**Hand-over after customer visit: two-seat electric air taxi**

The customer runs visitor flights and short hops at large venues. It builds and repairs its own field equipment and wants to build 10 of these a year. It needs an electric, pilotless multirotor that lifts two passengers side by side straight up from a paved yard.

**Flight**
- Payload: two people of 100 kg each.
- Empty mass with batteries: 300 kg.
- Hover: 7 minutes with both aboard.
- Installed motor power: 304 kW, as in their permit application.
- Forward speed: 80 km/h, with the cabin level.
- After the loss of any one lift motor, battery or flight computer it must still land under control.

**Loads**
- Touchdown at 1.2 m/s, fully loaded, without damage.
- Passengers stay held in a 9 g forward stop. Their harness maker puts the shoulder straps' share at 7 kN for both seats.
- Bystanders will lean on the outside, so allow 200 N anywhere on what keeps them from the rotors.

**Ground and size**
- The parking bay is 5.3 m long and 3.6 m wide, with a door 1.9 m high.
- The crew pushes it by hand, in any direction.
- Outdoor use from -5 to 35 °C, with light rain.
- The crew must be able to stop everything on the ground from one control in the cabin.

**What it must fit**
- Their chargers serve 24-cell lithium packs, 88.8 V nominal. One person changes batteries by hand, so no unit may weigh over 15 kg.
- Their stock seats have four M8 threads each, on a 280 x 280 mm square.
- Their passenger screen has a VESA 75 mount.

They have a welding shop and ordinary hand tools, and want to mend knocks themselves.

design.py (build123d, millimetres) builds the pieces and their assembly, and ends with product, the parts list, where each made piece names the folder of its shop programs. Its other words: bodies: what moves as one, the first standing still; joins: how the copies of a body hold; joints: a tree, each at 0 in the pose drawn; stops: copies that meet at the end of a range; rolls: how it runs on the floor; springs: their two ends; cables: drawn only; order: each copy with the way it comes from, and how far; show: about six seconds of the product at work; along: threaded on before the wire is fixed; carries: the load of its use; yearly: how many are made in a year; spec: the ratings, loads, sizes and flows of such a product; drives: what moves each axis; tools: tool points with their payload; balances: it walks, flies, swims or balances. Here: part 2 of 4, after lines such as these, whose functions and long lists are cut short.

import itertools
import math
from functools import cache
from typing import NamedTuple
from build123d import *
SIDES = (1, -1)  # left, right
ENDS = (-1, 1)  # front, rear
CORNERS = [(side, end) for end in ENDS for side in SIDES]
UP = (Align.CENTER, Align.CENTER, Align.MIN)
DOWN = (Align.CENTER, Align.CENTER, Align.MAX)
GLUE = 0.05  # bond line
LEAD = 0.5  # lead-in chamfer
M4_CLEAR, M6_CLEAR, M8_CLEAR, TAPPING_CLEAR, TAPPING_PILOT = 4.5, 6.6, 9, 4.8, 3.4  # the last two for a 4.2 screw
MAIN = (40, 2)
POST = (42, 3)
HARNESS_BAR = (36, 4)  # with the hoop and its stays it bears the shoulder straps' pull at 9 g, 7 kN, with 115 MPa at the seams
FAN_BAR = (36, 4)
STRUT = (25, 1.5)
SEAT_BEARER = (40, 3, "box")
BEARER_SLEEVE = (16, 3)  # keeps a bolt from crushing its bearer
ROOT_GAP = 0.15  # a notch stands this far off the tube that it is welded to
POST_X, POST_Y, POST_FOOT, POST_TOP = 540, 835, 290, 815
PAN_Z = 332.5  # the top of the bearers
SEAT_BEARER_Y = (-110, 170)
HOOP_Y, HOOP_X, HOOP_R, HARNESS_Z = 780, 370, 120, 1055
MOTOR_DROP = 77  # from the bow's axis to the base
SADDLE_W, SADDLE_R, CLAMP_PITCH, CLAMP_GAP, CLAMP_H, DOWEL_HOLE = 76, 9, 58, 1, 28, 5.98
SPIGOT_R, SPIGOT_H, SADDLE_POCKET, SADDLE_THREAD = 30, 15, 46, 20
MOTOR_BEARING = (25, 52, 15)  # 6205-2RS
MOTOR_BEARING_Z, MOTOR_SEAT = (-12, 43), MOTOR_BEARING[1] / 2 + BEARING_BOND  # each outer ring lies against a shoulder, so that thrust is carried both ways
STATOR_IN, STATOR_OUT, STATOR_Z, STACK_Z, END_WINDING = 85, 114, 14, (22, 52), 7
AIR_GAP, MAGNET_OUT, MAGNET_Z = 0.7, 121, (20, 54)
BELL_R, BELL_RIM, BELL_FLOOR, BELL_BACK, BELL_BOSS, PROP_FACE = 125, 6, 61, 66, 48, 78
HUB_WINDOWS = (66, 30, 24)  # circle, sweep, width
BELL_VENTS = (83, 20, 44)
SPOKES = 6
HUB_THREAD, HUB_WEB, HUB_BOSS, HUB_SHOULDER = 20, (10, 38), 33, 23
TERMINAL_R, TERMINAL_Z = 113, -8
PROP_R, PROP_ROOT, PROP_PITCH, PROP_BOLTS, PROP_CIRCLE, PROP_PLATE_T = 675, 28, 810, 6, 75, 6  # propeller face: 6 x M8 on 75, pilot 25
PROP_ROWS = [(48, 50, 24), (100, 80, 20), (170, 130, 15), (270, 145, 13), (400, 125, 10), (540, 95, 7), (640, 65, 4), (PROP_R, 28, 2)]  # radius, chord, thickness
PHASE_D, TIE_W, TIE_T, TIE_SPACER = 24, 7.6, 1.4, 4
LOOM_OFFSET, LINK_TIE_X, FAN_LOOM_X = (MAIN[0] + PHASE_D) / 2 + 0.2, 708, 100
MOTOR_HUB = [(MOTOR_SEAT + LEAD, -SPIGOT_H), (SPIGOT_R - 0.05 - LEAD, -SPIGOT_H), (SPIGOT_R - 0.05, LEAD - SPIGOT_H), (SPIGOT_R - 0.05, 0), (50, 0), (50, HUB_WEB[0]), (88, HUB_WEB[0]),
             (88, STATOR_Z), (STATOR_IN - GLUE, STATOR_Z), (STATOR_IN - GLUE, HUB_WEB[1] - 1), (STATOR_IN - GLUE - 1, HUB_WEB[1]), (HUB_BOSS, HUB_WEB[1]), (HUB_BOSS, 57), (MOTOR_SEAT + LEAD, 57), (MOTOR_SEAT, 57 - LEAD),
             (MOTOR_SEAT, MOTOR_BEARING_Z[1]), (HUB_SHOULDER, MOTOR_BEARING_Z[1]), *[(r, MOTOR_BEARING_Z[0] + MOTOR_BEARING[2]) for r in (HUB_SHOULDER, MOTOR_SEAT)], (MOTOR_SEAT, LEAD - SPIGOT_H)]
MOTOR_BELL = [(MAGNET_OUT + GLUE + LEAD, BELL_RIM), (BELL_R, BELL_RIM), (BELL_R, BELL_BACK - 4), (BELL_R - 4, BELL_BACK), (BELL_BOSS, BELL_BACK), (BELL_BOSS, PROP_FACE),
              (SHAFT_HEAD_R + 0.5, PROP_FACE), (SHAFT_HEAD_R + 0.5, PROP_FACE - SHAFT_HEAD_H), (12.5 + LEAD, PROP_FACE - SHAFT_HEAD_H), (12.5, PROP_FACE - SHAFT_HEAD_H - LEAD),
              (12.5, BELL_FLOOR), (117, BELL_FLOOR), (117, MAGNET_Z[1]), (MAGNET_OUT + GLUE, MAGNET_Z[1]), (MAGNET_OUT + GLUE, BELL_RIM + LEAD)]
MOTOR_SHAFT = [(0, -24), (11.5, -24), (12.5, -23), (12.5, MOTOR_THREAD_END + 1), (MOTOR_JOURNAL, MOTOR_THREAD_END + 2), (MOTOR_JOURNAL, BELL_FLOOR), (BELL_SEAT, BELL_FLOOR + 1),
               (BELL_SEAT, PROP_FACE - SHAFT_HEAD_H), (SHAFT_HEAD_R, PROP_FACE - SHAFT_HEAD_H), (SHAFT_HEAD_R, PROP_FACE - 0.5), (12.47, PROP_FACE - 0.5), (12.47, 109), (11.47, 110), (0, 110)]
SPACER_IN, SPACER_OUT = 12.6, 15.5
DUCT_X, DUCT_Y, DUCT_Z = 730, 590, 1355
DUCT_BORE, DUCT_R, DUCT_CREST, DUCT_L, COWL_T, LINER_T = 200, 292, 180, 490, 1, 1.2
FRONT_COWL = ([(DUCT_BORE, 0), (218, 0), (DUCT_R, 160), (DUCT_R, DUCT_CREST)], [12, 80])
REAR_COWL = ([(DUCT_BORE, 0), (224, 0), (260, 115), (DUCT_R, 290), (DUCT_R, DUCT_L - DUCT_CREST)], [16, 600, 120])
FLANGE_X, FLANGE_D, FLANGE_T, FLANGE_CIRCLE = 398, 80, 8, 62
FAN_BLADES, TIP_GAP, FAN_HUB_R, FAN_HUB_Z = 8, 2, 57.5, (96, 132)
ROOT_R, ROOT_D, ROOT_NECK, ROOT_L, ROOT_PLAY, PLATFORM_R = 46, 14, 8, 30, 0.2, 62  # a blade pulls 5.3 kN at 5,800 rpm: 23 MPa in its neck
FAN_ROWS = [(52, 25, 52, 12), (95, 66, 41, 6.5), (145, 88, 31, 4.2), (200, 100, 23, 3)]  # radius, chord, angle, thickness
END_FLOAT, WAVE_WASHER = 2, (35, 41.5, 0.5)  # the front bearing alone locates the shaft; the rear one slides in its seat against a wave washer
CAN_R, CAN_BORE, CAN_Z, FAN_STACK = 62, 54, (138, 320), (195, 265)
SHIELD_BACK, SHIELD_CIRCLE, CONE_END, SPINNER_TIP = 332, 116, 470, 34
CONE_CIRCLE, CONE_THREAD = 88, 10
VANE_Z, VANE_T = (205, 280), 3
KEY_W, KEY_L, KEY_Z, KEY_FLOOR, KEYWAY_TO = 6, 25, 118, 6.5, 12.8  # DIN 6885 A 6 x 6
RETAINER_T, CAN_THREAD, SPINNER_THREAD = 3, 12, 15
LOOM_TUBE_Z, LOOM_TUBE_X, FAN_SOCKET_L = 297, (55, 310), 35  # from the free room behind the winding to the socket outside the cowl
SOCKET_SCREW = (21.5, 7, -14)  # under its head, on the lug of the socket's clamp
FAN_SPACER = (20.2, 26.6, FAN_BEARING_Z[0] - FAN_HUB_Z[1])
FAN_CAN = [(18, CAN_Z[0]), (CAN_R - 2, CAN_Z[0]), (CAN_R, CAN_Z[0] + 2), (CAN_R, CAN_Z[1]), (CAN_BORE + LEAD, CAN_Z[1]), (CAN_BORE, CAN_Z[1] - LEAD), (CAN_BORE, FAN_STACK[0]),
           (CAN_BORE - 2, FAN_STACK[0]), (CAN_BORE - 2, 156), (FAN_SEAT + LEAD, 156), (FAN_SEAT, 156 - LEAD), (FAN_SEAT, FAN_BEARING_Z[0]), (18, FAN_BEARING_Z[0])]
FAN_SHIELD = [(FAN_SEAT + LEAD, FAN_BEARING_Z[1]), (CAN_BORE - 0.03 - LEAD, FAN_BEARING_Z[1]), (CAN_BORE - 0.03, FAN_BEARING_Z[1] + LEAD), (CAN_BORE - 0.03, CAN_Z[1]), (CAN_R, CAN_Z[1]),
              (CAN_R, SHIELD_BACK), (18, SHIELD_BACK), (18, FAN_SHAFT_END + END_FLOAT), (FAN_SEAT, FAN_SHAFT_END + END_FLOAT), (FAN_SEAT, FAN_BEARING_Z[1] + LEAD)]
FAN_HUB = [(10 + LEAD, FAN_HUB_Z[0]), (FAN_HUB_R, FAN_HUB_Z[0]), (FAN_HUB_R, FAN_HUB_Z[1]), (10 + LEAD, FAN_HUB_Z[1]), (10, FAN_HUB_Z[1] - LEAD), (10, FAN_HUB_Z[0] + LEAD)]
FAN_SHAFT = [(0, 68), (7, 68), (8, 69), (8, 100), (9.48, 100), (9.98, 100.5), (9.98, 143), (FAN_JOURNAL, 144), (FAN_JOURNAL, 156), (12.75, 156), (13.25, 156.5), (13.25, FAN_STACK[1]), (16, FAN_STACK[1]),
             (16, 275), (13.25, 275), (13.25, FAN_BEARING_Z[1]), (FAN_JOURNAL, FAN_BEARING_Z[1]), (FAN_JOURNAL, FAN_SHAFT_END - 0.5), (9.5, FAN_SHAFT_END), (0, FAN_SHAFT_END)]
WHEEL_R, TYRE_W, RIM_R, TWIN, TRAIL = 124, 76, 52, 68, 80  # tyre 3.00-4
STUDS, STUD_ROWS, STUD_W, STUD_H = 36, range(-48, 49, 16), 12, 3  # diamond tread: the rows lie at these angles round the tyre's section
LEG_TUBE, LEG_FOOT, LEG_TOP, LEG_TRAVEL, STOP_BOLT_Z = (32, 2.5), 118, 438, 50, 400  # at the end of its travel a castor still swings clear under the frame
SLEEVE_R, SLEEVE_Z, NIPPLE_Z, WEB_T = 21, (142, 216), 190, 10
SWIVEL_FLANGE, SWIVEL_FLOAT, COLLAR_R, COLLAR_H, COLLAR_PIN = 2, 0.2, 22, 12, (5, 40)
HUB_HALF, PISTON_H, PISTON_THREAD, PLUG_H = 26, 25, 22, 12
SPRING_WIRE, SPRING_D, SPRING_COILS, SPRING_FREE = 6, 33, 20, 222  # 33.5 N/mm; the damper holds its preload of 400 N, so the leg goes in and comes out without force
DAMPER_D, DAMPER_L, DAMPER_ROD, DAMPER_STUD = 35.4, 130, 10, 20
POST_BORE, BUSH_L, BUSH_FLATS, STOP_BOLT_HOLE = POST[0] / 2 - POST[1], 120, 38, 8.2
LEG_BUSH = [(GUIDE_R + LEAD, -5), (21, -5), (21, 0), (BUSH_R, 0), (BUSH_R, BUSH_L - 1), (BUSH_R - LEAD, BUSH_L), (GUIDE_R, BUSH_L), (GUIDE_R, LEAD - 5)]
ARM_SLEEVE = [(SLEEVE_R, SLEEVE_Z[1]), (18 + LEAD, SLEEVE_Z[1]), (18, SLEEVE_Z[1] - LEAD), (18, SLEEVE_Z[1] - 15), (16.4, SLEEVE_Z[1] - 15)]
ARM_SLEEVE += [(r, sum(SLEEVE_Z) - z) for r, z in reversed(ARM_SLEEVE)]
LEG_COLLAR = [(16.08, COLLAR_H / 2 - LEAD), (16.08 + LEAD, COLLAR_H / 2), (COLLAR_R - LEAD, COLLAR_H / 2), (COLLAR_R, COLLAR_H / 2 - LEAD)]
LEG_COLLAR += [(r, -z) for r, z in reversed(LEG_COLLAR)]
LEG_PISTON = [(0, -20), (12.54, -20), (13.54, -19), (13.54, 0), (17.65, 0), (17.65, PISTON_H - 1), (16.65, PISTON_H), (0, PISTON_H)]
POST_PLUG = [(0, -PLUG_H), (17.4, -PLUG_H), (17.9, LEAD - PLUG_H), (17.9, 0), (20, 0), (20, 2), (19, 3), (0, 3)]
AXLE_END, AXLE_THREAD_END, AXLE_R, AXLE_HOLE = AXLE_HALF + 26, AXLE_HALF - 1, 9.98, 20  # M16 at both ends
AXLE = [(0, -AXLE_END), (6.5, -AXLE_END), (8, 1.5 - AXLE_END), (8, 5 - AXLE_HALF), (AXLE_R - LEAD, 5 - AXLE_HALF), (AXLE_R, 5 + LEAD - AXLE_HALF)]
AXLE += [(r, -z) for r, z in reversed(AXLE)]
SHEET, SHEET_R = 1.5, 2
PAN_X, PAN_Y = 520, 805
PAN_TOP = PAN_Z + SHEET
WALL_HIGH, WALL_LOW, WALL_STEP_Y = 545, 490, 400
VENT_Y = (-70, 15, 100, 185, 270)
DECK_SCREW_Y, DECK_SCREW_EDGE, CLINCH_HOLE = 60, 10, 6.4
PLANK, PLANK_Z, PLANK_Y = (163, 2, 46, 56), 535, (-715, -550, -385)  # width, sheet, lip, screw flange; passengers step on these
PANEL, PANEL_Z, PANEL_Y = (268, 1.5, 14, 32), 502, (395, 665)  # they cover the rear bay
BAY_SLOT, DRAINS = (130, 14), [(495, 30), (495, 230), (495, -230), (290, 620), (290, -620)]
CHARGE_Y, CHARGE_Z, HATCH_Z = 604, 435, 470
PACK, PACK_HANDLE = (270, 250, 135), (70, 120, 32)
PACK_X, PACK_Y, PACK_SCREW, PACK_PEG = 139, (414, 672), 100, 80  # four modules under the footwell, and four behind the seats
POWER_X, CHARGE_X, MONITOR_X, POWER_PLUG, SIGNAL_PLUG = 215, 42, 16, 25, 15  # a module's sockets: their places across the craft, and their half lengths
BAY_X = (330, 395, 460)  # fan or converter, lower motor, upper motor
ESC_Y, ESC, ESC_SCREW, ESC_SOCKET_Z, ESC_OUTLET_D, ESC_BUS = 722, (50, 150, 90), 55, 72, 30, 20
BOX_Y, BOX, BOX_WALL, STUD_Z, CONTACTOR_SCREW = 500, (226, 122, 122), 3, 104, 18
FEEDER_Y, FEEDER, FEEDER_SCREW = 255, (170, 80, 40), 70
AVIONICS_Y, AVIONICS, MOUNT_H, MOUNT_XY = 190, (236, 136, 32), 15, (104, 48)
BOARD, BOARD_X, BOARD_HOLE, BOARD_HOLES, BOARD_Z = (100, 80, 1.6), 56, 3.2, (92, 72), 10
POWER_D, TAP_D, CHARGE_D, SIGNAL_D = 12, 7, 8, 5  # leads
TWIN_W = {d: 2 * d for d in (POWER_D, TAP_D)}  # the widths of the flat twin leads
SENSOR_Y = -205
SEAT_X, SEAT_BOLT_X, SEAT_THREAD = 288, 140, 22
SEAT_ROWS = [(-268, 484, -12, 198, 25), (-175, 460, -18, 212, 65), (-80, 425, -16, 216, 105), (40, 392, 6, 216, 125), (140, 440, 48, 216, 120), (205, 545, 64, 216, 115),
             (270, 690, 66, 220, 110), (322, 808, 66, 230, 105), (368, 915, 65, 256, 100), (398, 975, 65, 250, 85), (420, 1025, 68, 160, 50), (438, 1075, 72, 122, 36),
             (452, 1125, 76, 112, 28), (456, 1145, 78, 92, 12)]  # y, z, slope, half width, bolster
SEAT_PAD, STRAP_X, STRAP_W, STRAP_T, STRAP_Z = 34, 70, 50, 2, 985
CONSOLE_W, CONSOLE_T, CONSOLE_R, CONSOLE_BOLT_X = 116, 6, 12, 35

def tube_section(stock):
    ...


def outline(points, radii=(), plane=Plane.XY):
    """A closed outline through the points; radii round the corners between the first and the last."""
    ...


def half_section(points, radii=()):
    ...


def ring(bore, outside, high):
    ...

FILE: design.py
# ---------------------------------------------------------------- Lift units

CLAMP_BOLTS = [(a * CLAMP_PITCH / 2, b * CLAMP_PITCH / 2) for a, b in CORNERS]
CAP_SCREWS = [(side * CLAMP_PITCH / 2, 0) for side in SIDES]


def arc_slot(circle, sweep_angle, width):
    with BuildSketch() as slot:
        SlotArc(Edge.make_circle(circle, start_angle=-sweep_angle / 2, end_angle=sweep_angle / 2), width)
    return slot.sketch


def arc_slots(*sizes):
    with BuildSketch() as slots:
        with PolarLocations(0, SPOKES):
            add(arc_slot(*sizes))
    return slots.sketch


def make_motor_saddle():
    """From the motor's base down to the bow, which runs along y."""
    with BuildPart() as part:
        with BuildSketch():
            RectangleRounded(SADDLE_W, SADDLE_W, SADDLE_R)
            with Locations(*CLAMP_BOLTS):
                Circle(M8_CLEAR / 2, mode=Mode.SUBTRACT)
        extrude(amount=CLAMP_GAP / 2 - MOTOR_DROP)
        CounterSinkHole(SPIGOT_R, SPIGOT_R + LEAD, SADDLE_POCKET, 90)
        with Locations(*[(x, y, CLAMP_GAP / 2 - MOTOR_DROP) for x, y in CAP_SCREWS]):
            Cylinder(4, SADDLE_THREAD, align=UP, mode=Mode.SUBTRACT)
            Cylinder(3.4, SADDLE_THREAD + 4, align=UP, mode=Mode.SUBTRACT)
        with Locations((0, 0, -MOTOR_DROP)):
            Cylinder(MAIN[0] / 2, SADDLE_W, rotation=(90, 0, 0), mode=Mode.SUBTRACT)
    return part.part


def make_clamp_cap():
    """Its origin lies on the bow's axis."""
    with BuildPart() as part:
        with BuildSketch(Plane.XY.offset(CLAMP_GAP / 2)):
            RectangleRounded(SADDLE_W, SADDLE_W, SADDLE_R)
            with Locations(*CLAMP_BOLTS, *CAP_SCREWS):
                Circle(M8_CLEAR / 2, mode=Mode.SUBTRACT)
            Circle(DOWEL_HOLE / 2, mode=Mode.SUBTRACT)  # press fit for the dowel
        extrude(amount=CLAMP_H - CLAMP_GAP / 2)
        Cylinder(MAIN[0] / 2, SADDLE_W, rotation=(90, 0, 0), mode=Mode.SUBTRACT)
    return part.part


def make_motor_hub():
    with BuildPart() as part:
        revolve(half_section(MOTOR_HUB))
        extrude(arc_slots(*HUB_WINDOWS), amount=PROP_FACE, mode=Mode.SUBTRACT)
        with Locations(*CLAMP_BOLTS):
            Cylinder(4, HUB_THREAD, align=UP, mode=Mode.SUBTRACT)
            Cylinder(3.4, HUB_THREAD + 4, align=UP, mode=Mode.SUBTRACT)
    return part.part


def make_motor_bell():
    with BuildPart() as part:
        revolve(half_section(MOTOR_BELL))
        extrude(arc_slots(*BELL_VENTS), amount=PROP_FACE, mode=Mode.SUBTRACT)
        with PolarLocations(PROP_CIRCLE / 2, PROP_BOLTS):
            Cylinder(4, PROP_FACE, align=UP, mode=Mode.SUBTRACT)
    return part.part


def make_motor_shaft():
    with BuildPart() as part:
        revolve(half_section(MOTOR_SHAFT))
    return part.part


SPACER_L = MOTOR_BEARING_Z[1] - MOTOR_BEARING_Z[0] - MOTOR_BEARING[2]
SHIM_L = BELL_FLOOR - MOTOR_BEARING_Z[1] - MOTOR_BEARING[2]


def make_bearing_spacer():
    return ring(2 * SPACER_IN, 2 * SPACER_OUT, SPACER_L)


def make_bell_shim():
    return ring(2 * SPACER_IN, 2 * SPACER_OUT, SHIM_L)


def make_shaft_nut():
    """KM5, its bearing face up on z = 0."""
    with BuildPart() as part:
        revolve(half_section([(12.5, 0), (16, 0), (19, -1.7), (19, -7), (12.5, -7)]))
        with PolarLocations(19, 4):
            Box(4, 5, 20, mode=Mode.SUBTRACT)
    return part.part


def make_lift_stator():
    """24 wound teeth; the phase socket stands behind them and faces +y."""
    with BuildPart() as part:
        revolve(half_section([(STATOR_IN, STATOR_Z), (91, STATOR_Z), (91, STACK_Z[0]), (STATOR_OUT, STACK_Z[0]), (STATOR_OUT, STACK_Z[1]), (STATOR_IN, STACK_Z[1])]))
        with Locations((0, 0, STACK_Z[0] - END_WINDING)), PolarLocations(101, 24):
            Box(18, 20, STACK_Z[1] - STACK_Z[0] + 2 * END_WINDING, align=UP)
        with Locations((0, TERMINAL_R, -24)):
            Box(32, 23, 40, align=(Align.CENTER, Align.MAX, Align.MIN))
    return part.part


def make_magnet_ring():
    """28 magnets in a steel sleeve."""
    with BuildPart() as part:
        with BuildSketch(Plane.XY.offset(MAGNET_Z[0])):
            Circle(MAGNET_OUT)
            Circle(STATOR_OUT + AIR_GAP, mode=Mode.SUBTRACT)
            with PolarLocations(STATOR_OUT + AIR_GAP, 28):
                Rectangle(6, 3, mode=Mode.SUBTRACT)
        extrude(amount=MAGNET_Z[1] - MAGNET_Z[0])
    return part.part


def aerofoil(radius, chord, angle, thick, hand=1, edge=0.5):
    """A blade's section across x at that radius; its leading edge is toward +y, raised by the angle, if hand is 1."""
    tail = edge / thick / 2
    shape = ((-0.55, tail), (-0.25, 0.42), (0.15, 0.66), (0.38, 0.42), (0.45, 0), (0.36, -0.28), (0.1, -0.32), (-0.25, -0.2), (-0.55, -tail))
    points = [Vector(p.X, hand * p.Y, p.Z) for u, v in shape for p in [Vector(radius, u * chord, v * thick).rotate(Axis.X, angle)]]
    return Face(Wire([Edge.make_spline(points, parameters=list(range(len(shape)))), Edge.make_line(points[-1], points[0])]))


def propeller(hand):
    """Two blades; it lifts when it turns about +z (hand 1) or against it (hand -1)."""
    twist = [min(math.degrees(math.atan(PROP_PITCH / (2 * math.pi * r))), (r - PROP_ROWS[0][0]) / 4) for r, _, _ in PROP_ROWS]
    with BuildPart() as part:
        blade = loft([aerofoil(r, chord, angle, thick, hand) for (r, chord, thick), angle in zip(PROP_ROWS, twist)], mode=Mode.PRIVATE)
        Cylinder(58, PROP_ROOT)
        with Locations((0, 0, -3)), PolarLocations(0, 2):
            add(blade)
        Cylinder(12.5, PROP_ROOT, mode=Mode.SUBTRACT)
        with PolarLocations(PROP_CIRCLE / 2, PROP_BOLTS):
            Cylinder(4.15, PROP_ROOT, mode=Mode.SUBTRACT)
    return part.part


def make_cable_tie():
    """Round a bow and the loom beside it, which lies toward +x."""
    with BuildPart() as part:
        with BuildSketch():
            for grown, mode in ((TIE_T, Mode.ADD), (0.02, Mode.SUBTRACT)):
                tube_r, loom_r = MAIN[0] / 2 + grown, PHASE_D / 2 + grown
                way = Vector(1, 0).rotate(Axis.Z, math.degrees(math.acos((tube_r - loom_r) / LOOM_OFFSET)))
                a, b = way * tube_r, way * loom_r + Vector(LOOM_OFFSET, 0)
                with BuildLine():
                    ThreePointArc(a, (-tube_r, 0), (a.X, -a.Y))
                    Line((a.X, -a.Y), (b.X, -b.Y))
                    ThreePointArc((b.X, -b.Y), (LOOM_OFFSET + loom_r, 0), b)
                    Line(b, a)
                make_face(mode=mode)
        extrude(amount=TIE_W / 2, both=True)
        with Locations((LOOM_OFFSET + PHASE_D / 2 + 4, 0)):
            Box(7, 10, TIE_W + 3)
    return part.part


def crossing(stock):
    """How far a loom lies from the axis of a tube that it crosses."""
    return (stock[0] + PHASE_D) / 2 + TIE_SPACER


def cross_tie(stock):
    """A spacer with a tie round the tube, which runs along z, and one round the loom, which runs along y; both are pulled tight."""
    loops = [(Location(), stock[0] / 2), (Pos(crossing(stock), 0, 0) * Rot(90, 0, 0), PHASE_D / 2)]
    with BuildPart() as part:
        with Locations(((stock[0] + TIE_SPACER) / 2, 0, 0)):
            Box(TIE_SPACER + 4, 12, 12)
        for place, radius in loops:
            with Locations(place):
                Cylinder(radius + TIE_T, TIE_W)
                Cylinder(radius - 0.1, 20, mode=Mode.SUBTRACT)
    return part.part


def make_propeller_plate():
    with BuildPart() as part:
        with BuildSketch():
            Circle(50)
            Circle(12.7, mode=Mode.SUBTRACT)
            with PolarLocations(PROP_CIRCLE / 2, PROP_BOLTS):
                Circle(4.3, mode=Mode.SUBTRACT)
        extrude(amount=PROP_PLATE_T)
    return part.part


# ---------------------------------------------------------------- Ducted fans: z runs aft, the spar leaves along +x

SPAR_START, SPAR_END = CAN_R - 3, DUCT_X - FLANGE_X
SPAR_HOLE, LOOM_TUBE_HOLE = FAN_BAR[0] + 2 * ROOT_GAP, STRUT[0] + 2 * ROOT_GAP
LINER_HOLES = [(DUCT_CREST, SPAR_HOLE), (LOOM_TUBE_Z, LOOM_TUBE_HOLE)]
DOWEL_SOCKET = 6.1


def cowl_line(points, radii):
    with BuildLine() as line:
        FilletPolyline(*points, radius=radii)
    return line.wire()


def cowl(points, radii):
    """Spun from its lip, on z = 0, to the crest; half of the spar's hole lies in its rim."""
    inside = cowl_line(points, radii)
    with BuildPart() as part:
        with BuildSketch(Plane.XZ):
            with BuildLine():
                add(inside)
                offset(amount=COWL_T, side=Side.RIGHT)
            make_face()
        revolve()
        with Locations((0, DUCT_R, points[-1][1])):
            Cylinder(SPAR_HOLE / 2, 30, rotation=(90, 0, 0), mode=Mode.SUBTRACT)
    return part.part


def make_front_cowl():
    return cowl(*FRONT_COWL)


def make_rear_cowl():
    with BuildPart() as part:
        add(cowl(*REAR_COWL))
        with Locations((0, DUCT_R, DUCT_L - LOOM_TUBE_Z)):
            Cylinder(LOOM_TUBE_HOLE / 2, 60, rotation=(90, 0, 0), mode=Mode.SUBTRACT)
    return part.part


def make_duct_liner():
    with BuildPart() as part:
        Cylinder(DUCT_BORE + LINER_T, DUCT_L, align=UP)
        Cylinder(DUCT_BORE, DUCT_L, align=UP, mode=Mode.SUBTRACT)
        for z, d in LINER_HOLES:
            with Locations((DUCT_BORE, 0, z)):
                Cylinder(d / 2, 30, rotation=(0, 90, 0), mode=Mode.SUBTRACT)
    return part.part


def make_fan_spar():
    """Carries the motor and the duct."""
    with BuildPart() as part:
        extrude(Plane.YZ.offset(SPAR_START) * tube_section(FAN_BAR), amount=SPAR_END - SPAR_START)
        Cylinder(CAN_R + ROOT_GAP, 60, mode=Mode.SUBTRACT)
    return part.part


def make_loom_tube():
    with BuildPart() as part:
        extrude(Plane.YZ.offset(LOOM_TUBE_X[0]) * tube_section(STRUT), amount=LOOM_TUBE_X[1] - LOOM_TUBE_X[0])
    return part.part


def fan_flange(bolt_hole, dowel_hole):
    """Two dowels set the thrust line, and take the fan's weight while its screws are started."""
    with BuildPart() as part:
        with BuildSketch():
            Circle(FLANGE_D / 2)
            Circle(SPAR_HOLE / 2, mode=Mode.SUBTRACT)
            with PolarLocations(FLANGE_CIRCLE / 2, 4, 45):
                Circle(bolt_hole / 2, mode=Mode.SUBTRACT)
            with PolarLocations(FLANGE_CIRCLE / 2, 2):
                Circle(dowel_hole / 2, mode=Mode.SUBTRACT)
        extrude(amount=FLANGE_T)
    return part.part


def make_spar_flange():
    return fan_flange(6, DOWEL_SOCKET)


def make_bar_flange():
    return fan_flange(M6_CLEAR, DOWEL_HOLE)


VANE = [(CAN_R + 0.1, VANE_Z[0] - 25), (DUCT_BORE - 0.2, VANE_Z[0]), (DUCT_BORE - 0.2, VANE_Z[1] + 10), (CAN_R + 0.1, VANE_Z[1] - 20)]


def make_vane():
    with BuildPart() as part:
        extrude(outline(VANE), amount=VANE_T / 2, both=True)
    return part.part


def make_fan_can():
    with BuildPart() as part:
        revolve(half_section(FAN_CAN))
        with Locations((CAN_BORE, 0, LOOM_TUBE_Z)):
            Cylinder(LOOM_TUBE_HOLE / 2, 30, rotation=(0, 90, 0), mode=Mode.SUBTRACT)
        with Locations((0, 0, CAN_Z[1])), PolarLocations(SHIELD_CIRCLE / 2, 4, 45):
            Cylinder(2, CAN_THREAD, align=DOWN, mode=Mode.SUBTRACT)
            Cylinder(1.65, CAN_THREAD + 3, align=DOWN, mode=Mode.SUBTRACT)
    return part.part


def make_end_shield():
    with BuildPart() as part:
        revolve(half_section(FAN_SHIELD))
        with Locations((0, 0, SHIELD_BACK)), PolarLocations(SHIELD_CIRCLE / 2, 4, 45):
            Cylinder(M4_CLEAR / 2, SHIELD_BACK - CAN_Z[1], align=DOWN, mode=Mode.SUBTRACT)
        with Locations((0, 0, SHIELD_BACK)), PolarLocations(CONE_CIRCLE / 2, 2):
            Cylinder(2, CONE_THREAD, align=DOWN, mode=Mode.SUBTRACT)
            Cylinder(1.65, CONE_THREAD + 3, align=DOWN, mode=Mode.SUBTRACT)
    return part.part


def make_fan_shaft():
    with BuildPart() as part:
        revolve(half_section(FAN_SHAFT))
        with BuildSketch(Plane.YZ.offset(KEY_FLOOR)):
            with Locations((0, KEY_Z)):
                SlotOverall(KEY_L, KEY_W, rotation=90)
        extrude(amount=5, mode=Mode.SUBTRACT)
        with Locations((0, 0, FAN_SHAFT[0][1])):  # for the spinner's screw
            Cylinder(3, SPINNER_THREAD, align=UP, mode=Mode.SUBTRACT)
            Cylinder(2.5, SPINNER_THREAD + 4, align=UP, mode=Mode.SUBTRACT)
    return part.part


def make_fan_key():
    with BuildPart() as part:
        with BuildSketch(Plane.YZ.offset(KEY_FLOOR)):
            with Locations((0, KEY_Z)):
                SlotOverall(KEY_L - 0.1, KEY_W - 0.02, rotation=90)
        extrude(amount=KEY_W)
    return part.part


def blade_root(play):
    with BuildSketch(Plane.XY.offset(FAN_HUB_Z[0])) as root:
        with Locations((ROOT_R, 0)):
            Circle(ROOT_D / 2 - play)
            Rectangle(FAN_HUB_R + 1.5 - ROOT_R, ROOT_NECK - 2 * play, align=(Align.MIN, Align.CENTER))
    return root.sketch


def make_fan_hub():
    with BuildPart() as part:
        revolve(half_section(FAN_HUB))
        for k in range(FAN_BLADES):
            extrude(blade_root(0).rotate(Axis.Z, k * 360 / FAN_BLADES), amount=ROOT_L, mode=Mode.SUBTRACT)
        Box(KEYWAY_TO, KEY_W, 200, align=(Align.MIN, Align.CENTER, Align.MIN), mode=Mode.SUBTRACT)
    return part.part


def fan_sections():
    return [Pos(0, 0, sum(FAN_HUB_Z) / 2 - 1) * Rot(180, 0, 0) * aerofoil(*row, edge=1.4) for row in FAN_ROWS]


def make_fan_blade():
    """Investment-cast; the eight of a fan are matched by weight."""
    front, back = FAN_HUB_Z
    with BuildPart() as part:
        loft(fan_sections())
        Cylinder(DUCT_BORE - TIP_GAP, DUCT_L, align=UP, mode=Mode.INTERSECT)
        Cylinder(FAN_HUB_R + 1, DUCT_L, align=UP, mode=Mode.SUBTRACT)
        platform = half_section([(FAN_HUB_R + 0.2, front), (PLATFORM_R, front), (PLATFORM_R, back), (FAN_HUB_R + 0.2, back)])
        revolve(platform.rotate(Axis.Z, 0.5 - 180 / FAN_BLADES), revolution_arc=360 / FAN_BLADES - 1)
        fillet(part.faces().filter_by(lambda face: face.inner_wires())[0].inner_wires()[0].edges().sort_by(SortBy.LENGTH)[-1], 2)
        extrude(blade_root(ROOT_PLAY), amount=ROOT_L - ROOT_PLAY)
        fillet(part.edges().filter_by(Axis.Z).filter_by(lambda edge: math.isclose(abs(edge.center().Y), ROOT_NECK / 2 - ROOT_PLAY, abs_tol=0.01)), 0.6)
    return part.part


def make_fan_spacer():
    return ring(*FAN_SPACER)


def make_blade_retainer():
    return ring(16.5, 2 * FAN_HUB_R - 6, RETAINER_T)


def ogive(radius, base, tip, blunt=0):
    """Half the section of a pointed body from its base to its tip."""
    with BuildSketch(Plane.XZ) as section:
        with BuildLine():
            TangentArc((radius, base), (blunt, tip), tangent=(-0.12 * radius, tip - base))
            Polyline((blunt, tip), (0, tip), (0, base), (radius, base))
        make_face()
    return section.sketch


SPINNER_SLEEVE, M6_WASHER = (6.2, 8, 8), (6.4, 12, 1.6)  # bore, outside, length
SPINNER_SEAT = FAN_SHAFT[0][1] - SPINNER_SLEEVE[2]


def make_spinner():
    base = FAN_HUB_Z[0] - 0.5
    with BuildPart() as part:
        revolve(ogive(PLATFORM_R, base, SPINNER_TIP, 9))
        revolve(ogive(PLATFORM_R - 3, base, SPINNER_TIP + 4, 9), mode=Mode.SUBTRACT)
        with Locations((0, 0, FAN_SHAFT[0][1])):
            Cylinder(9.5, FAN_SHAFT[0][1] - SPINNER_TIP - 1, align=DOWN)
        Cylinder(M6_WASHER[1] / 2 + 0.3, SPINNER_SEAT, align=UP, mode=Mode.SUBTRACT)
        Cylinder(SPINNER_SLEEVE[1] / 2 + 0.1, base, align=UP, mode=Mode.SUBTRACT)
    return part.part


CONE_FLANGE = 4


def make_tail_cone():
    with BuildPart() as part:
        revolve(ogive(CAN_R + 1, SHIELD_BACK, CONE_END, 8))
        revolve(ogive(CAN_R - 1.5, SHIELD_BACK, CONE_END - 3, 6), mode=Mode.SUBTRACT)
        with Locations((0, 0, SHIELD_BACK)), PolarLocations(CONE_CIRCLE / 2, 2):
            Cylinder(7, 110, align=UP)
        revolve(ogive(CAN_R + 0.9, SHIELD_BACK, CONE_END - 0.1, 8), mode=Mode.INTERSECT)
        with Locations((0, 0, SHIELD_BACK)), PolarLocations(CONE_CIRCLE / 2, 2):
            Cylinder(M4_CLEAR / 2, CONE_FLANGE, align=UP, mode=Mode.SUBTRACT)
            with Locations((0, 0, CONE_FLANGE)):
                Cylinder(4, 110, align=UP, mode=Mode.SUBTRACT)
        with Locations((0, 0, SHIELD_BACK)), PolarLocations(SHIELD_CIRCLE / 2, 4, 45):  # clears the end shield's screws
            Box(14, 9, 5, align=UP, mode=Mode.SUBTRACT)
    return part.part


def make_fan_stator():
    front, back = FAN_STACK
    with BuildPart() as part:
        revolve(half_section([(33, front), (36, front), (36, front - 24), (50, front - 24), (50, front), (CAN_BORE - 2 * GLUE, front), (CAN_BORE - 2 * GLUE, back),
                              (50, back), (50, back + 14), (36, back + 14), (36, back), (33, back)]))
    return part.part


def make_wave_washer():
    """Drawn 0.2 into the bearing and into the end shield, on which it presses with 100 N."""
    bore, outside, thick = WAVE_WASHER
    low, high = -0.2, END_FLOAT + 0.2 - thick
    wave = [(-outside / 2 - 1, high), (-bore / 2, high), (-3, low), (3, low), (bore / 2, high), (outside / 2 + 1, high)]
    with BuildPart() as part:
        extrude(half_section(wave + [(x, z + thick) for x, z in reversed(wave)]), amount=outside, both=True)
        Cylinder(outside / 2, 4 * END_FLOAT, mode=Mode.INTERSECT)
        Cylinder(bore / 2, 4 * END_FLOAT, mode=Mode.SUBTRACT)
    return part.part


def make_fan_socket():
    """The slit clamp of its backshell grips the loom tube's end, which lies on z = 0."""
    x, y, z = SOCKET_SCREW
    with BuildPart() as part:
        revolve(half_section([(0, 0), (STRUT[0] / 2, 0), (STRUT[0] / 2, -20), (19, -20), (19, 10), (ESC_OUTLET_D / 2, 14), (ESC_OUTLET_D / 2, FAN_SOCKET_L), (0, FAN_SOCKET_L)]))
        with Locations((x, 0, z)):
            Box(10, 2 * y, 12)
            Box(x, 1.5, 12, mode=Mode.SUBTRACT)
            Cylinder(2, 2 * y, rotation=(90, 0, 0), mode=Mode.SUBTRACT)
            Cylinder(M4_CLEAR / 2, y, rotation=(90, 0, 0), align=DOWN, mode=Mode.SUBTRACT)
        with Locations((x / 2, 0, z + 6)):
            Box(x, 2 * x, 1, align=UP, mode=Mode.SUBTRACT)
    return part.part


def make_fan_magnets():
    return ring(26.5 + GLUE, 64.4, FAN_STACK[1] - FAN_STACK[0])


# ---------------------------------------------------------------- Legs and wheels

SLOT_W, SLOT_L = 8.5, LEG_TRAVEL + 11  # the damper's buffer ends the stroke before the slot does
SLOT_Z = STOP_BOLT_Z + 4 - SLOT_L / 2
SPRING_Z = (LEG_TOP + PISTON_H, POST_TOP - PLUG_H - DAMPER_L)
COLLAR_Z = (SLEEVE_Z[0] - SWIVEL_FLANGE - SWIVEL_FLOAT - COLLAR_H / 2, SLEEVE_Z[1] + SWIVEL_FLANGE + COLLAR_H / 2)


def make_leg():
    with BuildPart() as part:
        extrude(Plane.XY.offset(LEG_FOOT) * tube_section(LEG_TUBE), amount=LEG_TOP - LEG_FOOT)
        with BuildSketch(Plane.YZ):
            with Locations((0, SLOT_Z)):
                SlotOverall(SLOT_L, SLOT_W, rotation=90)
            with Locations(*[(0, z) for z in COLLAR_Z]):
                Circle(COLLAR_PIN[0] / 2)
        extrude(amount=LEG_TUBE[0], both=True, mode=Mode.SUBTRACT)
    return part.part


def make_leg_bush():
    """Slides into the post as far as its flange, and is pinned there by the stop bolt; the flange's flats show where the hole lies, and turn it into line."""
    with BuildPart() as part:
        revolve(half_section(LEG_BUSH))
        Box(BUSH_FLATS, 2 * POST[0], 3 * BUSH_L, mode=Mode.INTERSECT)
        with Locations((0, 0, STOP_BOLT_Z - POST_FOOT)):
            Cylinder(STOP_BOLT_HOLE / 2, POST[0], rotation=(0, 90, 0), mode=Mode.SUBTRACT)
    return part.part


def make_leg_piston():
    with BuildPart() as part:
        revolve(half_section(LEG_PISTON))
        with Locations((0, 0, PISTON_H)):
            Cylinder(4, PISTON_THREAD, align=DOWN, mode=Mode.SUBTRACT)
            Cylinder(3.4, PISTON_THREAD + 4, align=DOWN, mode=Mode.SUBTRACT)
    return part.part


def make_damper_body():
    """Its lower face is the spring's upper seat, and its top bears on the post's plug."""
    with BuildPart() as part:
        Cylinder(DAMPER_D / 2, DAMPER_L, align=UP)
        chamfer(part.edges().sort_by(Axis.Z)[-1], 2)
        Cylinder(DAMPER_ROD / 2 + 0.05, LEG_TRAVEL + 25, align=UP, mode=Mode.SUBTRACT)
    return part.part


def make_damper_rod():
    """Screwed into the piston, through the spring; it carries the buffer."""
    body, rod = SPRING_Z[1] - SPRING_Z[0], DAMPER_ROD / 2
    buffer = body - LEG_TRAVEL
    with BuildPart() as part:
        revolve(half_section([(0, -DAMPER_STUD), (4, -DAMPER_STUD), (4, 0), (9.5, 0), (9.5, 4), (6, 4), (6, buffer - 20), (9.5, buffer - 20), (9.5, buffer), (rod, buffer),
                              (rod, body + 20), (0, body + 20)]))
    return part.part


def make_post_plug():
    with BuildPart() as part:
        revolve(half_section(POST_PLUG))
    return part.part


def make_leg_collar():
    with BuildPart() as part:
        revolve(half_section(LEG_COLLAR))
        Cylinder(COLLAR_PIN[0] / 2, 3 * COLLAR_R, rotation=(0, 90, 0), mode=Mode.SUBTRACT)
    return part.part


def make_leg_spring():
    return ring(SPRING_D - 2 * SPRING_WIRE, SPRING_D, SPRING_Z[1] - SPRING_Z[0])


def make_arm_sleeve():
    with BuildPart() as part:
        revolve(half_section(ARM_SLEEVE))
        with Locations((0, -SLEEVE_R, NIPPLE_Z)):
            Cylinder(3, 16, rotation=(90, 0, 0), mode=Mode.SUBTRACT)
    return part.part


def make_swivel_bush():
    with BuildPart() as part:
        revolve(half_section([(16.08, -14), (17.5, -14), (18.02, -13.5), (18.02, 0), (20, 0), (20, SWIVEL_FLANGE), (16.08, SWIVEL_FLANGE)]))
    return part.part


def make_grease_nipple():
    with BuildPart() as part:
        revolve(half_section([(0, -4), (3, -4), (3, 3), (2.2, 5), (2.2, 7), (3.25, 8), (2.2, 10), (0, 10)]))
        with BuildSketch():
            RegularPolygon(3.5, 6, major_radius=False)
        extrude(amount=3)
    return part.part


def make_trailing_arm():
    """x runs aft from the leg, y up from the floor."""
    heel = SLEEVE_R
    with BuildPart() as part:
        with BuildSketch():
            add(outline([(heel, SLEEVE_Z[1] - 8), (TRAIL + 24, WHEEL_R + 14), (TRAIL + 24, WHEEL_R - 24), (TRAIL - 14, WHEEL_R - 24), (heel, SLEEVE_Z[0] + 12)], [16, 16, 16]))
            with Locations((TRAIL, WHEEL_R)):
                Circle(AXLE_HOLE / 2, mode=Mode.SUBTRACT)
        extrude(amount=WEB_T / 2, both=True)
    return part.part


def make_axle():
    with BuildPart() as part:
        revolve(half_section(AXLE))
    return part.part


def make_tyre():
    crown = TYRE_W / 2
    middle = WHEEL_R - STUD_H - crown
    waist = Vector(middle, 0) + Vector(crown, 0).rotate(Axis.Z, 124)
    with BuildPart() as part:
        with BuildSketch(Plane.XZ):
            with BuildLine():
                ThreePointArc(waist, (middle + crown, 0), (waist.X, -waist.Y))
                Polyline((waist.X, -waist.Y), (RIM_R, -27), (RIM_R, 27), waist)
            make_face()
        revolve()
        rows = [Rot(0, 0, 180 / STUDS * (k + 1)) * Pos(middle, 0, 0) * Rot(0, 90 + angle, 0) * Pos(0, 0, crown + STUD_H) * Rot(0, 0, 45) for k, angle in enumerate(STUD_ROWS)]
        with PolarLocations(0, STUDS), Locations(*rows):
            Box(STUD_W, STUD_W, STUD_H + 2, align=DOWN)
    return part.part


def make_wheel_rim():
    side = [(17, 14), (21.1, 14), (21.1, HUB_HALF), (26, HUB_HALF), (26, 5), (RIM_R - 4, 5), (RIM_R - 4, 30), (RIM_R + 4, 33), (RIM_R + 4, 30), (RIM_R, 27)]
    with BuildPart() as part:
        revolve(half_section(side + [(r, -z) for r, z in reversed(side)]))
        with PolarLocations(37, 5):
            Box(24, 5, 2 * HUB_HALF - 8)
    return part.part

def make_wheel_bearings():
    """The two 6004 bearings of a wheel on their distance tube, which reaches the trailing arm."""
    inner = WEB_T / 2 - TWIN
    with BuildPart() as part:
        revolve(half_section([(10, inner), (13.5, inner), (13.5, 0.5 - HUB_HALF), (21, 0.5 - HUB_HALF), (21, -14.1), (13.5, -14.1), (13.5, 14.1), (21, 14.1), (21, HUB_HALF - 0.5),
                              (13.5, HUB_HALF - 0.5), (13.5, HUB_HALF), (10, HUB_HALF)]))
    return part.part


# ---------------------------------------------------------------- Floor pan, batteries and electrics

def folded(points, thickness, radius, plane):
    """The section of a bent strip. The points follow its outer face, turning left at each bend."""
    with BuildSketch(plane) as section:
        with BuildLine():
            FilletPolyline(*points, radius=radius + thickness)
            offset(amount=thickness, side=Side.LEFT)
        make_face()
    return section.sketch


RELIEF = SHEET_R + 2 * SHEET  # how far a bend stops short of the corner
CORNER_GAP = 0.2  # above the reliefs the walls meet edge to edge and are welded, so that the sides carry the end walls
BAY_HOLE, HATCH_HOLE, PANEL_HOLE = 36, 26, 22.4
SENSOR_SCREW_X = 20
BAY_PITCH = BAY_X[1] - BAY_X[0]
BAYS = [(side * x, end) for side, end in CORNERS for x in BAY_X]
ESC_PLACES = [(x, end) for x, end in BAYS if end > 0 or abs(x) != BAY_X[0]]
PACK_PLACES = [(side, end * y) for y in PACK_Y for side, end in CORNERS]
PACK_SCREWS = [(side * PACK_X + k * PACK_SCREW, y) for side, y in PACK_PLACES for k in SIDES]
PACK_PEGS = [(side * PACK_X, y + k * PACK_PEG) for side, y in PACK_PLACES for k in ENDS]
ESC_SCREWS = [(x, end * ESC_Y + k * ESC_SCREW) for x, end in ESC_PLACES for k in SIDES]
BOX_SCREWS = [(x, end * BOX_Y + k * CONTACTOR_SCREW) for x, end in BAYS for k in SIDES]
FEEDER_SCREWS = [(side * BAY_X[1] + k * FEEDER_SCREW, FEEDER_Y) for side in SIDES for k in SIDES]
MOUNTS = [(side * MOUNT_XY[0], end * MOUNT_XY[1]) for side, end in CORNERS]
MOUNT_SCREWS = [(x, AVIONICS_Y + y) for x, y in MOUNTS]
SENSOR_SCREWS = [(side * SENSOR_SCREW_X, SENSOR_Y) for side in SIDES]
SEAT_THREADS = [(side * SEAT_BOLT_X, y) for y in SEAT_BEARER_Y for side in SIDES]
SEAT_BOLTS = [(side * SEAT_X + x, y) for side in SIDES for x, y in SEAT_THREADS]
CONSOLE_BOLTS = [(side * CONSOLE_BOLT_X, SEAT_BEARER_Y[0]) for side in SIDES]
DECK_SCREWS = [(y + k * DECK_SCREW_Y, top - flange + DECK_SCREW_EDGE, sheet)
               for (_, sheet, _, flange), top, places in ((PLANK, PLANK_Z, PLANK_Y), (PANEL, PANEL_Z, PANEL_Y)) for y in places for k in ENDS]
BAY_SLOTS = [(x - math.copysign(BAY_PITCH / 2, x), end * ESC_Y) for x, end in BAYS]  # cooling air leaves between the controllers
PAN_HOLES = [(11, SEAT_BOLTS + CONSOLE_BOLTS), (9, PACK_SCREWS + [(side * x, y) for side in SIDES for x, y in DRAINS]), (8.5, PACK_PEGS),
             (5.5, ESC_SCREWS + BOX_SCREWS + FEEDER_SCREWS + MOUNT_SCREWS), (4.5, SENSOR_SCREWS), (22, [(0, SENSOR_Y)])]


def bend_reliefs(half):
    """The notches at both ends of a wall's bend. They stay open, and drain the corners."""
    with BuildSketch() as notches:
        with GridLocations(2 * half, 0, 2, 1):
            RectangleRounded(2 * RELIEF, 2 * RELIEF, SHEET)
    return notches.sketch


def pan_side():
    """A side wall from the floor up: x is the craft's y, y is the height over the pan's underside."""
    half, high, low = PAN_Y - SHEET - CORNER_GAP, WALL_HIGH - PAN_Z, WALL_LOW - PAN_Z
    with BuildSketch() as wall:
        add(outline([(half, 0), (half, low), (WALL_STEP_Y, low), (WALL_STEP_Y, high), (-half, high), (-half, 0)], [10] * 4))
        add(bend_reliefs(PAN_Y), mode=Mode.SUBTRACT)
        with Locations(*[(y, 72) for y in VENT_Y]):
            RectangleRounded(44, 84, 8, mode=Mode.SUBTRACT)
        with Locations(*[(y, z - PAN_Z) for y, z, _ in DECK_SCREWS]):
            Circle(3, mode=Mode.SUBTRACT)
        with Locations((CHARGE_Y, CHARGE_Z - PAN_Z)):
            Circle(PANEL_HOLE / 2, mode=Mode.SUBTRACT)
    return wall.sketch


def pan_end(end):
    half, high = PAN_X - SHEET - CORNER_GAP, WALL_LOW - PAN_Z
    with BuildSketch() as wall:
        add(outline([(half, 0), (half, high), (-half, high), (-half, 0)], [10] * 2))
        add(bend_reliefs(PAN_X), mode=Mode.SUBTRACT)
        with Locations(*[(x, SHEET + ESC_SOCKET_Z) for x, at in ESC_PLACES if at == end]):
            Circle(BAY_HOLE / 2, mode=Mode.SUBTRACT)
        if end > 0:
            with Locations((0, HATCH_Z - PAN_Z)):
                Circle(HATCH_HOLE / 2, mode=Mode.SUBTRACT)
    return wall.sketch


def make_floor_pan():
    high = WALL_HIGH - PAN_Z
    with BuildPart() as part:
        extrude(folded([(-PAN_X, high), (-PAN_X, 0), (PAN_X, 0), (PAN_X, high)], SHEET, SHEET_R, Plane.XZ), amount=PAN_Y, both=True)
        extrude(Plane.YZ * pan_side(), amount=PAN_X, both=True, mode=Mode.INTERSECT)
        for end in ENDS:
            with BuildPart() as wall:
                extrude(folded([(0, 0), (PAN_Y, 0), (PAN_Y, high)], SHEET, SHEET_R, Plane((0, 0, 0), (0, end, 0), (end, 0, 0))), amount=PAN_X, both=True)
                extrude(Plane.XZ * pan_end(end), amount=PAN_Y, both=True, mode=Mode.INTERSECT)
        with BuildSketch():
            for d, places in PAN_HOLES:
                with Locations(*places):
                    Circle(d / 2)
            with Locations(*BAY_SLOTS):
                SlotOverall(*BAY_SLOT, rotation=90)
        extrude(amount=SHEET, mode=Mode.SUBTRACT)
    return part.part


DECK_X = PAN_X - SHEET


def deck(width, sheet, lip, flange):
    """A tray that spans between the pan's walls; drawn upside down, as it is bent."""
    relief = SHEET_R + 2 * sheet
    with BuildPart() as part:
        extrude(folded([(-DECK_X, flange), (-DECK_X, 0), (DECK_X, 0), (DECK_X, flange)], sheet, SHEET_R, Plane.XZ), amount=width / 2 - relief, both=True)
        extrude(folded([(-width / 2, lip), (-width / 2, 0), (width / 2, 0), (width / 2, lip)], sheet, SHEET_R, Plane.YZ), amount=DECK_X - relief, both=True)
        with Locations(*[(0, k * DECK_SCREW_Y, flange - DECK_SCREW_EDGE) for k in ENDS]):
            Cylinder(CLINCH_HOLE / 2, 2 * PAN_X, rotation=(0, 90, 0), mode=Mode.SUBTRACT)
    return part.part


def make_deck_plank():
    return deck(*PLANK)


def make_deck_panel():
    return deck(*PANEL)


def make_clinch_nut():
    with BuildPart() as part:
        revolve(half_section([(2.5, -0.9), (CLINCH_HOLE / 2, -0.9), (CLINCH_HOLE / 2, 0), (4.35, 0), (4.35, 2), (2.5, 2)]))
    return part.part


def tapped(places, d, depth, z=0):
    """The blind threads in the base of a bought unit."""
    return [{"male": False, "d": d, "pitch": {4: 0.7, 5: 0.8, 6: 1, 8: 1.25}[d], "from": [x, y, z], "to": [x, y, z + depth]} for x, y in places]


PACK_THREADS = [(k * PACK_SCREW, 0) for k in SIDES]
PACK_CABLE_Z = PACK[2] + 9


def make_battery_module():
    """It lifts straight out by its sunk handle, and two pegs find its place. Its sockets face fore and aft."""
    with BuildPart() as part:
        Box(*PACK, align=UP)
        fillet(part.edges().filter_by(Axis.Z), 8)
        with Locations((0, 0, PACK[2])):
            Box(*PACK_HANDLE, align=DOWN, mode=Mode.SUBTRACT)
            Box(20, PACK_HANDLE[1], 8, align=DOWN)
        for x, size in ((POWER_X, (36, 2 * POWER_PLUG, 18)), (CHARGE_X, (16, 2 * SIGNAL_PLUG, 12)), (MONITOR_X, (12, 2 * SIGNAL_PLUG, 12))):
            with Locations((x - PACK_X, 0, PACK[2])):
                Box(*size, align=UP)
        with GridLocations(0, 2 * PACK_PEG, 1, 2):
            Cone(3, 4, 5, align=DOWN)
        with Locations(*PACK_THREADS):
            Cylinder(4, 16, align=UP, mode=Mode.SUBTRACT)
    return part.part


ESC_THREADS = [(0, k * ESC_SCREW) for k in SIDES]
ESC_INLET, ESC_OUTLET = ESC[1] / 2 + 8, ESC[1] / 2 + 18


def make_motor_controller():
    """Its motor socket, toward +y, stands out through the pan's end wall, so the loom is plugged from outside. Its two CAN sockets are on top."""
    with BuildPart() as part:
        Box(*ESC, align=UP)
        with Locations(*[(side * ESC[0] / 2, 0, z) for side in SIDES for z in range(12, 60, 9)]):
            Box(18, ESC[1], 5, mode=Mode.SUBTRACT)
        with Locations((0, 0, ESC_SOCKET_Z)):
            Cylinder(12, ESC_INLET, rotation=(90, 0, 0), align=UP)
            Cylinder(ESC_OUTLET_D / 2, ESC_OUTLET, rotation=(-90, 0, 0), align=UP)
        with Locations((0, 0, ESC[2])), GridLocations(0, 2 * ESC_BUS, 1, 2):
            Box(24, 14, 10, align=UP)
        with Locations(*ESC_THREADS):
            Cylinder(2.5, 12, align=UP, mode=Mode.SUBTRACT)
    return part.part


FEEDER_THREADS = [(k * FEEDER_SCREW, 0) for k in SIDES]


def make_fan_feeder():
    with BuildPart() as part:
        Box(*FEEDER, align=UP)
        with Locations((0, 0, FEEDER[2])), GridLocations(0, 10, 1, 7):
            Box(FEEDER[0], 6, 14, align=DOWN, mode=Mode.SUBTRACT)
        with Locations(*FEEDER_THREADS):
            Cylinder(2.5, 12, align=UP, mode=Mode.SUBTRACT)
    return part.part


CONTACTOR_THREADS = [(0, k * CONTACTOR_SCREW) for k in SIDES]
STUD_Y, COIL_Y, COIL_Z = 24, 39, 88
BOX_WINDOW, BOX_WINDOW_Z = (164, 32), 98
BOX_LEADS = [(k * BAY_PITCH * share, z - BOX_WINDOW_Z, d) for share, z, d in ((1, STUD_Z, POWER_D), (0.5, STUD_Z, TAP_D), (1, COIL_Z, SIGNAL_D)) for k in SIDES] + [(0, STUD_Z - BOX_WINDOW_Z, POWER_D)]


def switch_unit(square):
    """A contactor, or a converter with the same foot: power terminals on top, the 12 V socket toward -y."""
    with BuildPart() as part:
        if square:
            Box(52, 58, STUD_Z - 13, align=UP)
        else:
            Cylinder(28, STUD_Z - 13, align=UP)
        with Locations(*[(0, k * (STUD_Y - 9), STUD_Z - 13) for k in SIDES]):
            Box(22, 18, 20, align=UP)
        with Locations((0, 8 - COIL_Y, COIL_Z - BOX_WALL)):
            Box(20, 16, 10)
        with Locations(*CONTACTOR_THREADS):
            Cylinder(2.5, 12, align=UP, mode=Mode.SUBTRACT)
    return part.part


def make_contactor():
    return switch_unit(False)


def make_converter():
    return switch_unit(True)


BOX_LID_SCREWS = [(k * (BOX[0] / 2 - 7), 0) for k in SIDES]
AVIONICS_LID_SCREWS = [(side * (AVIONICS[0] / 2 - 7), end * (AVIONICS[1] / 2 - 7)) for side, end in CORNERS]


def case(size, lid_screws):
    with BuildPart() as part:
        with BuildSketch():
            RectangleRounded(*size[:2], 7)
        extrude(amount=size[2])
        offset(amount=-BOX_WALL, openings=part.faces().sort_by(Axis.Z)[-1])
        with Locations(*lid_screws):
            Cylinder(5.5, size[2], align=UP)
        with Locations(*[(x, y, size[2]) for x, y in lid_screws]):
            Cylinder(TAPPING_PILOT / 2, 14, align=DOWN, mode=Mode.SUBTRACT)
    return part.part


def lid(size, screws, rib=5):
    """Its skirt hangs over the case and sheds water, and ribs keep it flat."""
    with BuildPart() as part:
        with BuildSketch(Plane.XY.offset(-rib)):
            RectangleRounded(size[0] + 5, size[1] + 5, 9.5)
        extrude(amount=rib + BOX_WALL)
        with BuildSketch():
            RectangleRounded(size[0] + 1, size[1] + 1, 7.5)
        extrude(amount=-rib, mode=Mode.SUBTRACT)
        with GridLocations(65, 0, 2, 1):
            Box(2, size[1] - 2 * BOX_WALL - 6, rib, align=DOWN)
        with Locations(*screws):
            Cylinder(TAPPING_CLEAR / 2, BOX_WALL, align=UP, mode=Mode.SUBTRACT)
    return part.part


def make_contactor_case():
    with BuildPart() as part:
        add(case(BOX, BOX_LID_SCREWS))
        with Locations((0, 0, BOX_WINDOW_Z)):
            Box(BOX_WINDOW[0], 2 * BOX[1], BOX_WINDOW[1], mode=Mode.SUBTRACT)
        with GridLocations(BAY_PITCH, 0, len(BAY_X), 1), Locations(*CONTACTOR_THREADS):
            Cylinder(2.8, BOX_WALL, align=UP, mode=Mode.SUBTRACT)
    return part.part


def make_contactor_lid():
    return lid(BOX, BOX_LID_SCREWS)


BOARD_SCREWS = [(side * BOARD_HOLES[0] / 2, end * BOARD_HOLES[1] / 2) for side, end in CORNERS]
PLUG_Z = BOARD_Z + BOARD[2] + 3.5
PORT_X = range(-35, 36, 14)  # along a board's front and rear edge
POWER_PEG_Y, PORT_PEG_Y = 35.4, 37.3  # the pegs of the Micro-Fit 3.0 and the JST XA sockets
PORT_SLOT, PORT_SLOT_Z = (84, 11), PLUG_Z + 1  # passes the plugs


def make_avionics_case():
    with BuildPart() as part:
        add(case(AVIONICS, AVIONICS_LID_SCREWS))
        with GridLocations(2 * BOARD_X, 0, 2, 1):
            with Locations(*BOARD_SCREWS):
                Cylinder(3.5, BOARD_Z, align=UP)
            with Locations(*[(x, y, BOARD_Z) for x, y in BOARD_SCREWS]):
                Cylinder(1.2, 8.7, align=DOWN, mode=Mode.SUBTRACT)
            with Locations((0, 0, PORT_SLOT_Z)):
                Box(PORT_SLOT[0], 2 * AVIONICS[1], PORT_SLOT[1], mode=Mode.SUBTRACT)
        with Locations(*MOUNTS):
            Cylinder(2.8, BOX_WALL, align=UP, mode=Mode.SUBTRACT)
    return part.part


def make_avionics_lid():
    return lid(AVIONICS, AVIONICS_LID_SCREWS)


def grommet_strip(window, leads):
    """Closes a window in a case's wall and grips its leads, so that their terminals bear no pull. It is slit to each hole"""
    with BuildPart() as part:
        for lip, start, length in ((2, 2, 2), (0, 0, BOX_WALL), (0.6, -BOX_WALL, 1.5)):  # flange, neck and bead
            with BuildSketch(Plane.XZ.offset(-start)):
                Rectangle(window[0] + 2 * lip, window[1] + 2 * lip)
                for x, z, d in leads:
                    with Locations((x, z)):
                        if d in TWIN_W:
                            SlotOverall(TWIN_W[d], d, mode=Mode.SUBTRACT)
                        else:
                            Circle(d / 2, mode=Mode.SUBTRACT)
            extrude(amount=length)
    return part.part


def make_lead_grommet():
    return grommet_strip(PORT_SLOT, [(x, PLUG_Z - PORT_SLOT_Z, SIGNAL_D) for x in PORT_X])


def make_inlet_grommet():
    return grommet_strip(BOX_WINDOW, BOX_LEADS)


def make_outlet_grommet():
    return grommet_strip(BOX_WINDOW, [lead for lead in BOX_LEADS if lead[2] == POWER_D])


def make_blind_plug():
    """Shuts a grommet's slot at the converter, which has no traction lead."""
    deep = BOX_WALL + 1.5
    with BuildPart() as part:
        for lip, start, length, taper in ((2, 4, 2, 0), (0, 2, 2 + deep, 0), (0.6, -deep, 3, 30)):  # flange, neck and bead
            with BuildSketch(Plane.XY.offset(start)):
                SlotOverall(TWIN_W[POWER_D] + 2 * lip, POWER_D + 2 * lip)
            extrude(amount=-length, taper=taper)
    return part.part


def make_flight_board():
    with BuildPart() as part:
        with BuildSketch():
            Rectangle(*BOARD[:2])
            with Locations(*BOARD_SCREWS):
                Circle(BOARD_HOLE / 2, mode=Mode.SUBTRACT)
            with Locations([(x, -POWER_PEG_Y) for x in (PORT_X[0], PORT_X[-1])]):
                Circle(1.5, mode=Mode.SUBTRACT)
            with Locations([(x, PORT_PEG_Y) for x in PORT_X] + [(x, -PORT_PEG_Y) for x in PORT_X[1:-1]]):
                SlotOverall(2.8, 2, mode=Mode.SUBTRACT)
        extrude(amount=BOARD[2])
    return part.part


def make_rubber_mount():
    with BuildPart() as part:
        Cylinder(10, MOUNT_H, align=UP)
        Cylinder(2.5, MOUNT_H + 10, align=UP)
        Cylinder(2.5, 10, align=UP, mode=Mode.SUBTRACT)
    return part.part


def make_height_sensor():
    with BuildPart() as part:
        Box(54, 34, 26, align=UP)
        Cylinder(9, 3, align=DOWN)
        with GridLocations(2 * SENSOR_SCREW_X, 0, 2, 1):
            Cylinder(2, 11, align=UP, mode=Mode.SUBTRACT)
    return part.part


def grommet(wall_hole):
    """A snap-in grommet: its flange lies outside the wall, its bead inside."""
    groove = wall_hole / 2
    bore, bead, flange = groove - 2.9, groove + 0.7, groove + 4
    with BuildPart() as part:
        revolve(half_section([(bore, -4), (flange, -4), (flange, 0), (groove, 0), (groove, SHEET), (bead, SHEET), (groove - 0.5, SHEET + 4), (bore, SHEET + 4)]))
    return part.part


# ---------------------------------------------------------------- Seats and fittings

SLEEVE_L = SEAT_BEARER[0] + 3  # dressed flush on top; below, it stands proud of its seam as the washer's seat
M8_WASHER = (8.4, 16, 1.6)
LAP, LAP_HALF = (70, 470), 226  # y and z of the lap belt
SEAT_RAIL_T, ANCHOR_Z = 20, 349
ANCHOR_X = SEAT_BOLT_X + SEAT_RAIL_T / 2


def make_bearer_sleeve():
    with BuildPart() as part:
        extrude(tube_section(BEARER_SLEEVE), amount=SLEEVE_L)
    return part.part


def seat_section(y, z, slope, half, bolster):
    face = [(-half + 16, bolster), (-0.68 * half, 0.24 * bolster), (0, 0), (0.68 * half, 0.24 * bolster), (half - 16, bolster)]
    back = [(half, bolster - 8), (0.8 * half, 0.2 * bolster - SEAT_PAD), (0, -SEAT_PAD), (-0.8 * half, 0.2 * bolster - SEAT_PAD), (-half, bolster - 8)]
    face, back = [[Vector(u, 0, v).rotate(Axis.X, slope) + Vector(0, y, z) for u, v in line] for line in (face, back)]
    curves = [Edge.make_spline(line, parameters=[0, 2, 5, 8, 10]) for line in (face, back)]
    return Face(Wire([curves[0], Edge.make_line(face[-1], back[0]), curves[1], Edge.make_line(back[-1], face[0])]))


def make_seat():
    """Drawn at its place along the craft and above the floor. Its mounts stand flat on the pan, and their bolts have 1 of play all round in the sleeves."""
    front, back = SEAT_BEARER_Y[0] - 25, SEAT_BEARER_Y[1] + 25
    rail_side = [(front, PAN_TOP), (back, PAN_TOP), (back, 520), *[row[:2] for row in SEAT_ROWS[4:1:-1]], (front, 442)]
    with BuildPart() as part:
        for rows in (SEAT_ROWS[:6], SEAT_ROWS[5:10], SEAT_ROWS[9:]):  # cushion, back, head rest
            loft([seat_section(*row) for row in rows])
        for side in SIDES:
            extrude(outline(rail_side, plane=Plane.YZ.offset(side * SEAT_BOLT_X)), amount=SEAT_RAIL_T / 2, both=True)
        with Locations((0, 0, PAN_TOP)), Locations(*SEAT_THREADS):
            Cylinder(4, SEAT_THREAD, align=UP, mode=Mode.SUBTRACT)
        with Locations(*[(side * STRAP_X, 420, STRAP_Z) for side in SIDES]):
            Box(STRAP_W + 10, 200, 18, mode=Mode.SUBTRACT)
        with Locations((0, *LAP)):
            Box(600, STRAP_W + 10, 14, mode=Mode.SUBTRACT)
        with Locations(*[(side * SEAT_BOLT_X, LAP[0], ANCHOR_Z) for side in SIDES]):
            Cylinder(4, SEAT_RAIL_T, rotation=(0, 90, 0), mode=Mode.SUBTRACT)
    return part.part


def make_harness():
    """Two shoulder straps, looped round the harness bar, and the lap belt with its buckle, whose end plates are bolted to the seat's mounts."""
    loop = HARNESS_BAR[0] / 2 + 0.1
    with BuildPart() as part:
        for side in SIDES:
            with BuildSketch(Plane.YZ.offset(side * STRAP_X)):
                with BuildLine():
                    FilletPolyline((LAP[0], LAP[1] + 1), (160, 520), (375, STRAP_Z + 1), (480, STRAP_Z + 1), (HOOP_Y, HARNESS_Z + loop + STRAP_T), radius=30)
                    offset(amount=STRAP_T, side=Side.RIGHT)
                make_face()
                with Locations((HOOP_Y, HARNESS_Z)):
                    Circle(loop + STRAP_T + 0.5)
                    Circle(loop, mode=Mode.SUBTRACT)
            extrude(amount=STRAP_W / 2 - 6, both=True)
        belt = [(ANCHOR_X, ANCHOR_Z - 13), (ANCHOR_X, ANCHOR_Z + 16), (LAP_HALF, ANCHOR_Z + 30), (LAP_HALF, LAP[1] - 1)]
        with BuildSketch(Plane.XZ.offset(-LAP[0])):
            with BuildLine():
                FilletPolyline(*belt, *[(-x, z) for x, z in reversed(belt)], radius=6)
                offset(amount=STRAP_T, side=Side.RIGHT)
            make_face()
        extrude(amount=STRAP_W / 2, both=True)
        with Locations((0, *LAP)):
            Cylinder(34, 12)
        with Locations((0, LAP[0], ANCHOR_Z)):
            Cylinder(M8_CLEAR / 2, 2 * LAP_HALF, rotation=(0, 90, 0), mode=Mode.SUBTRACT)
    return part.part
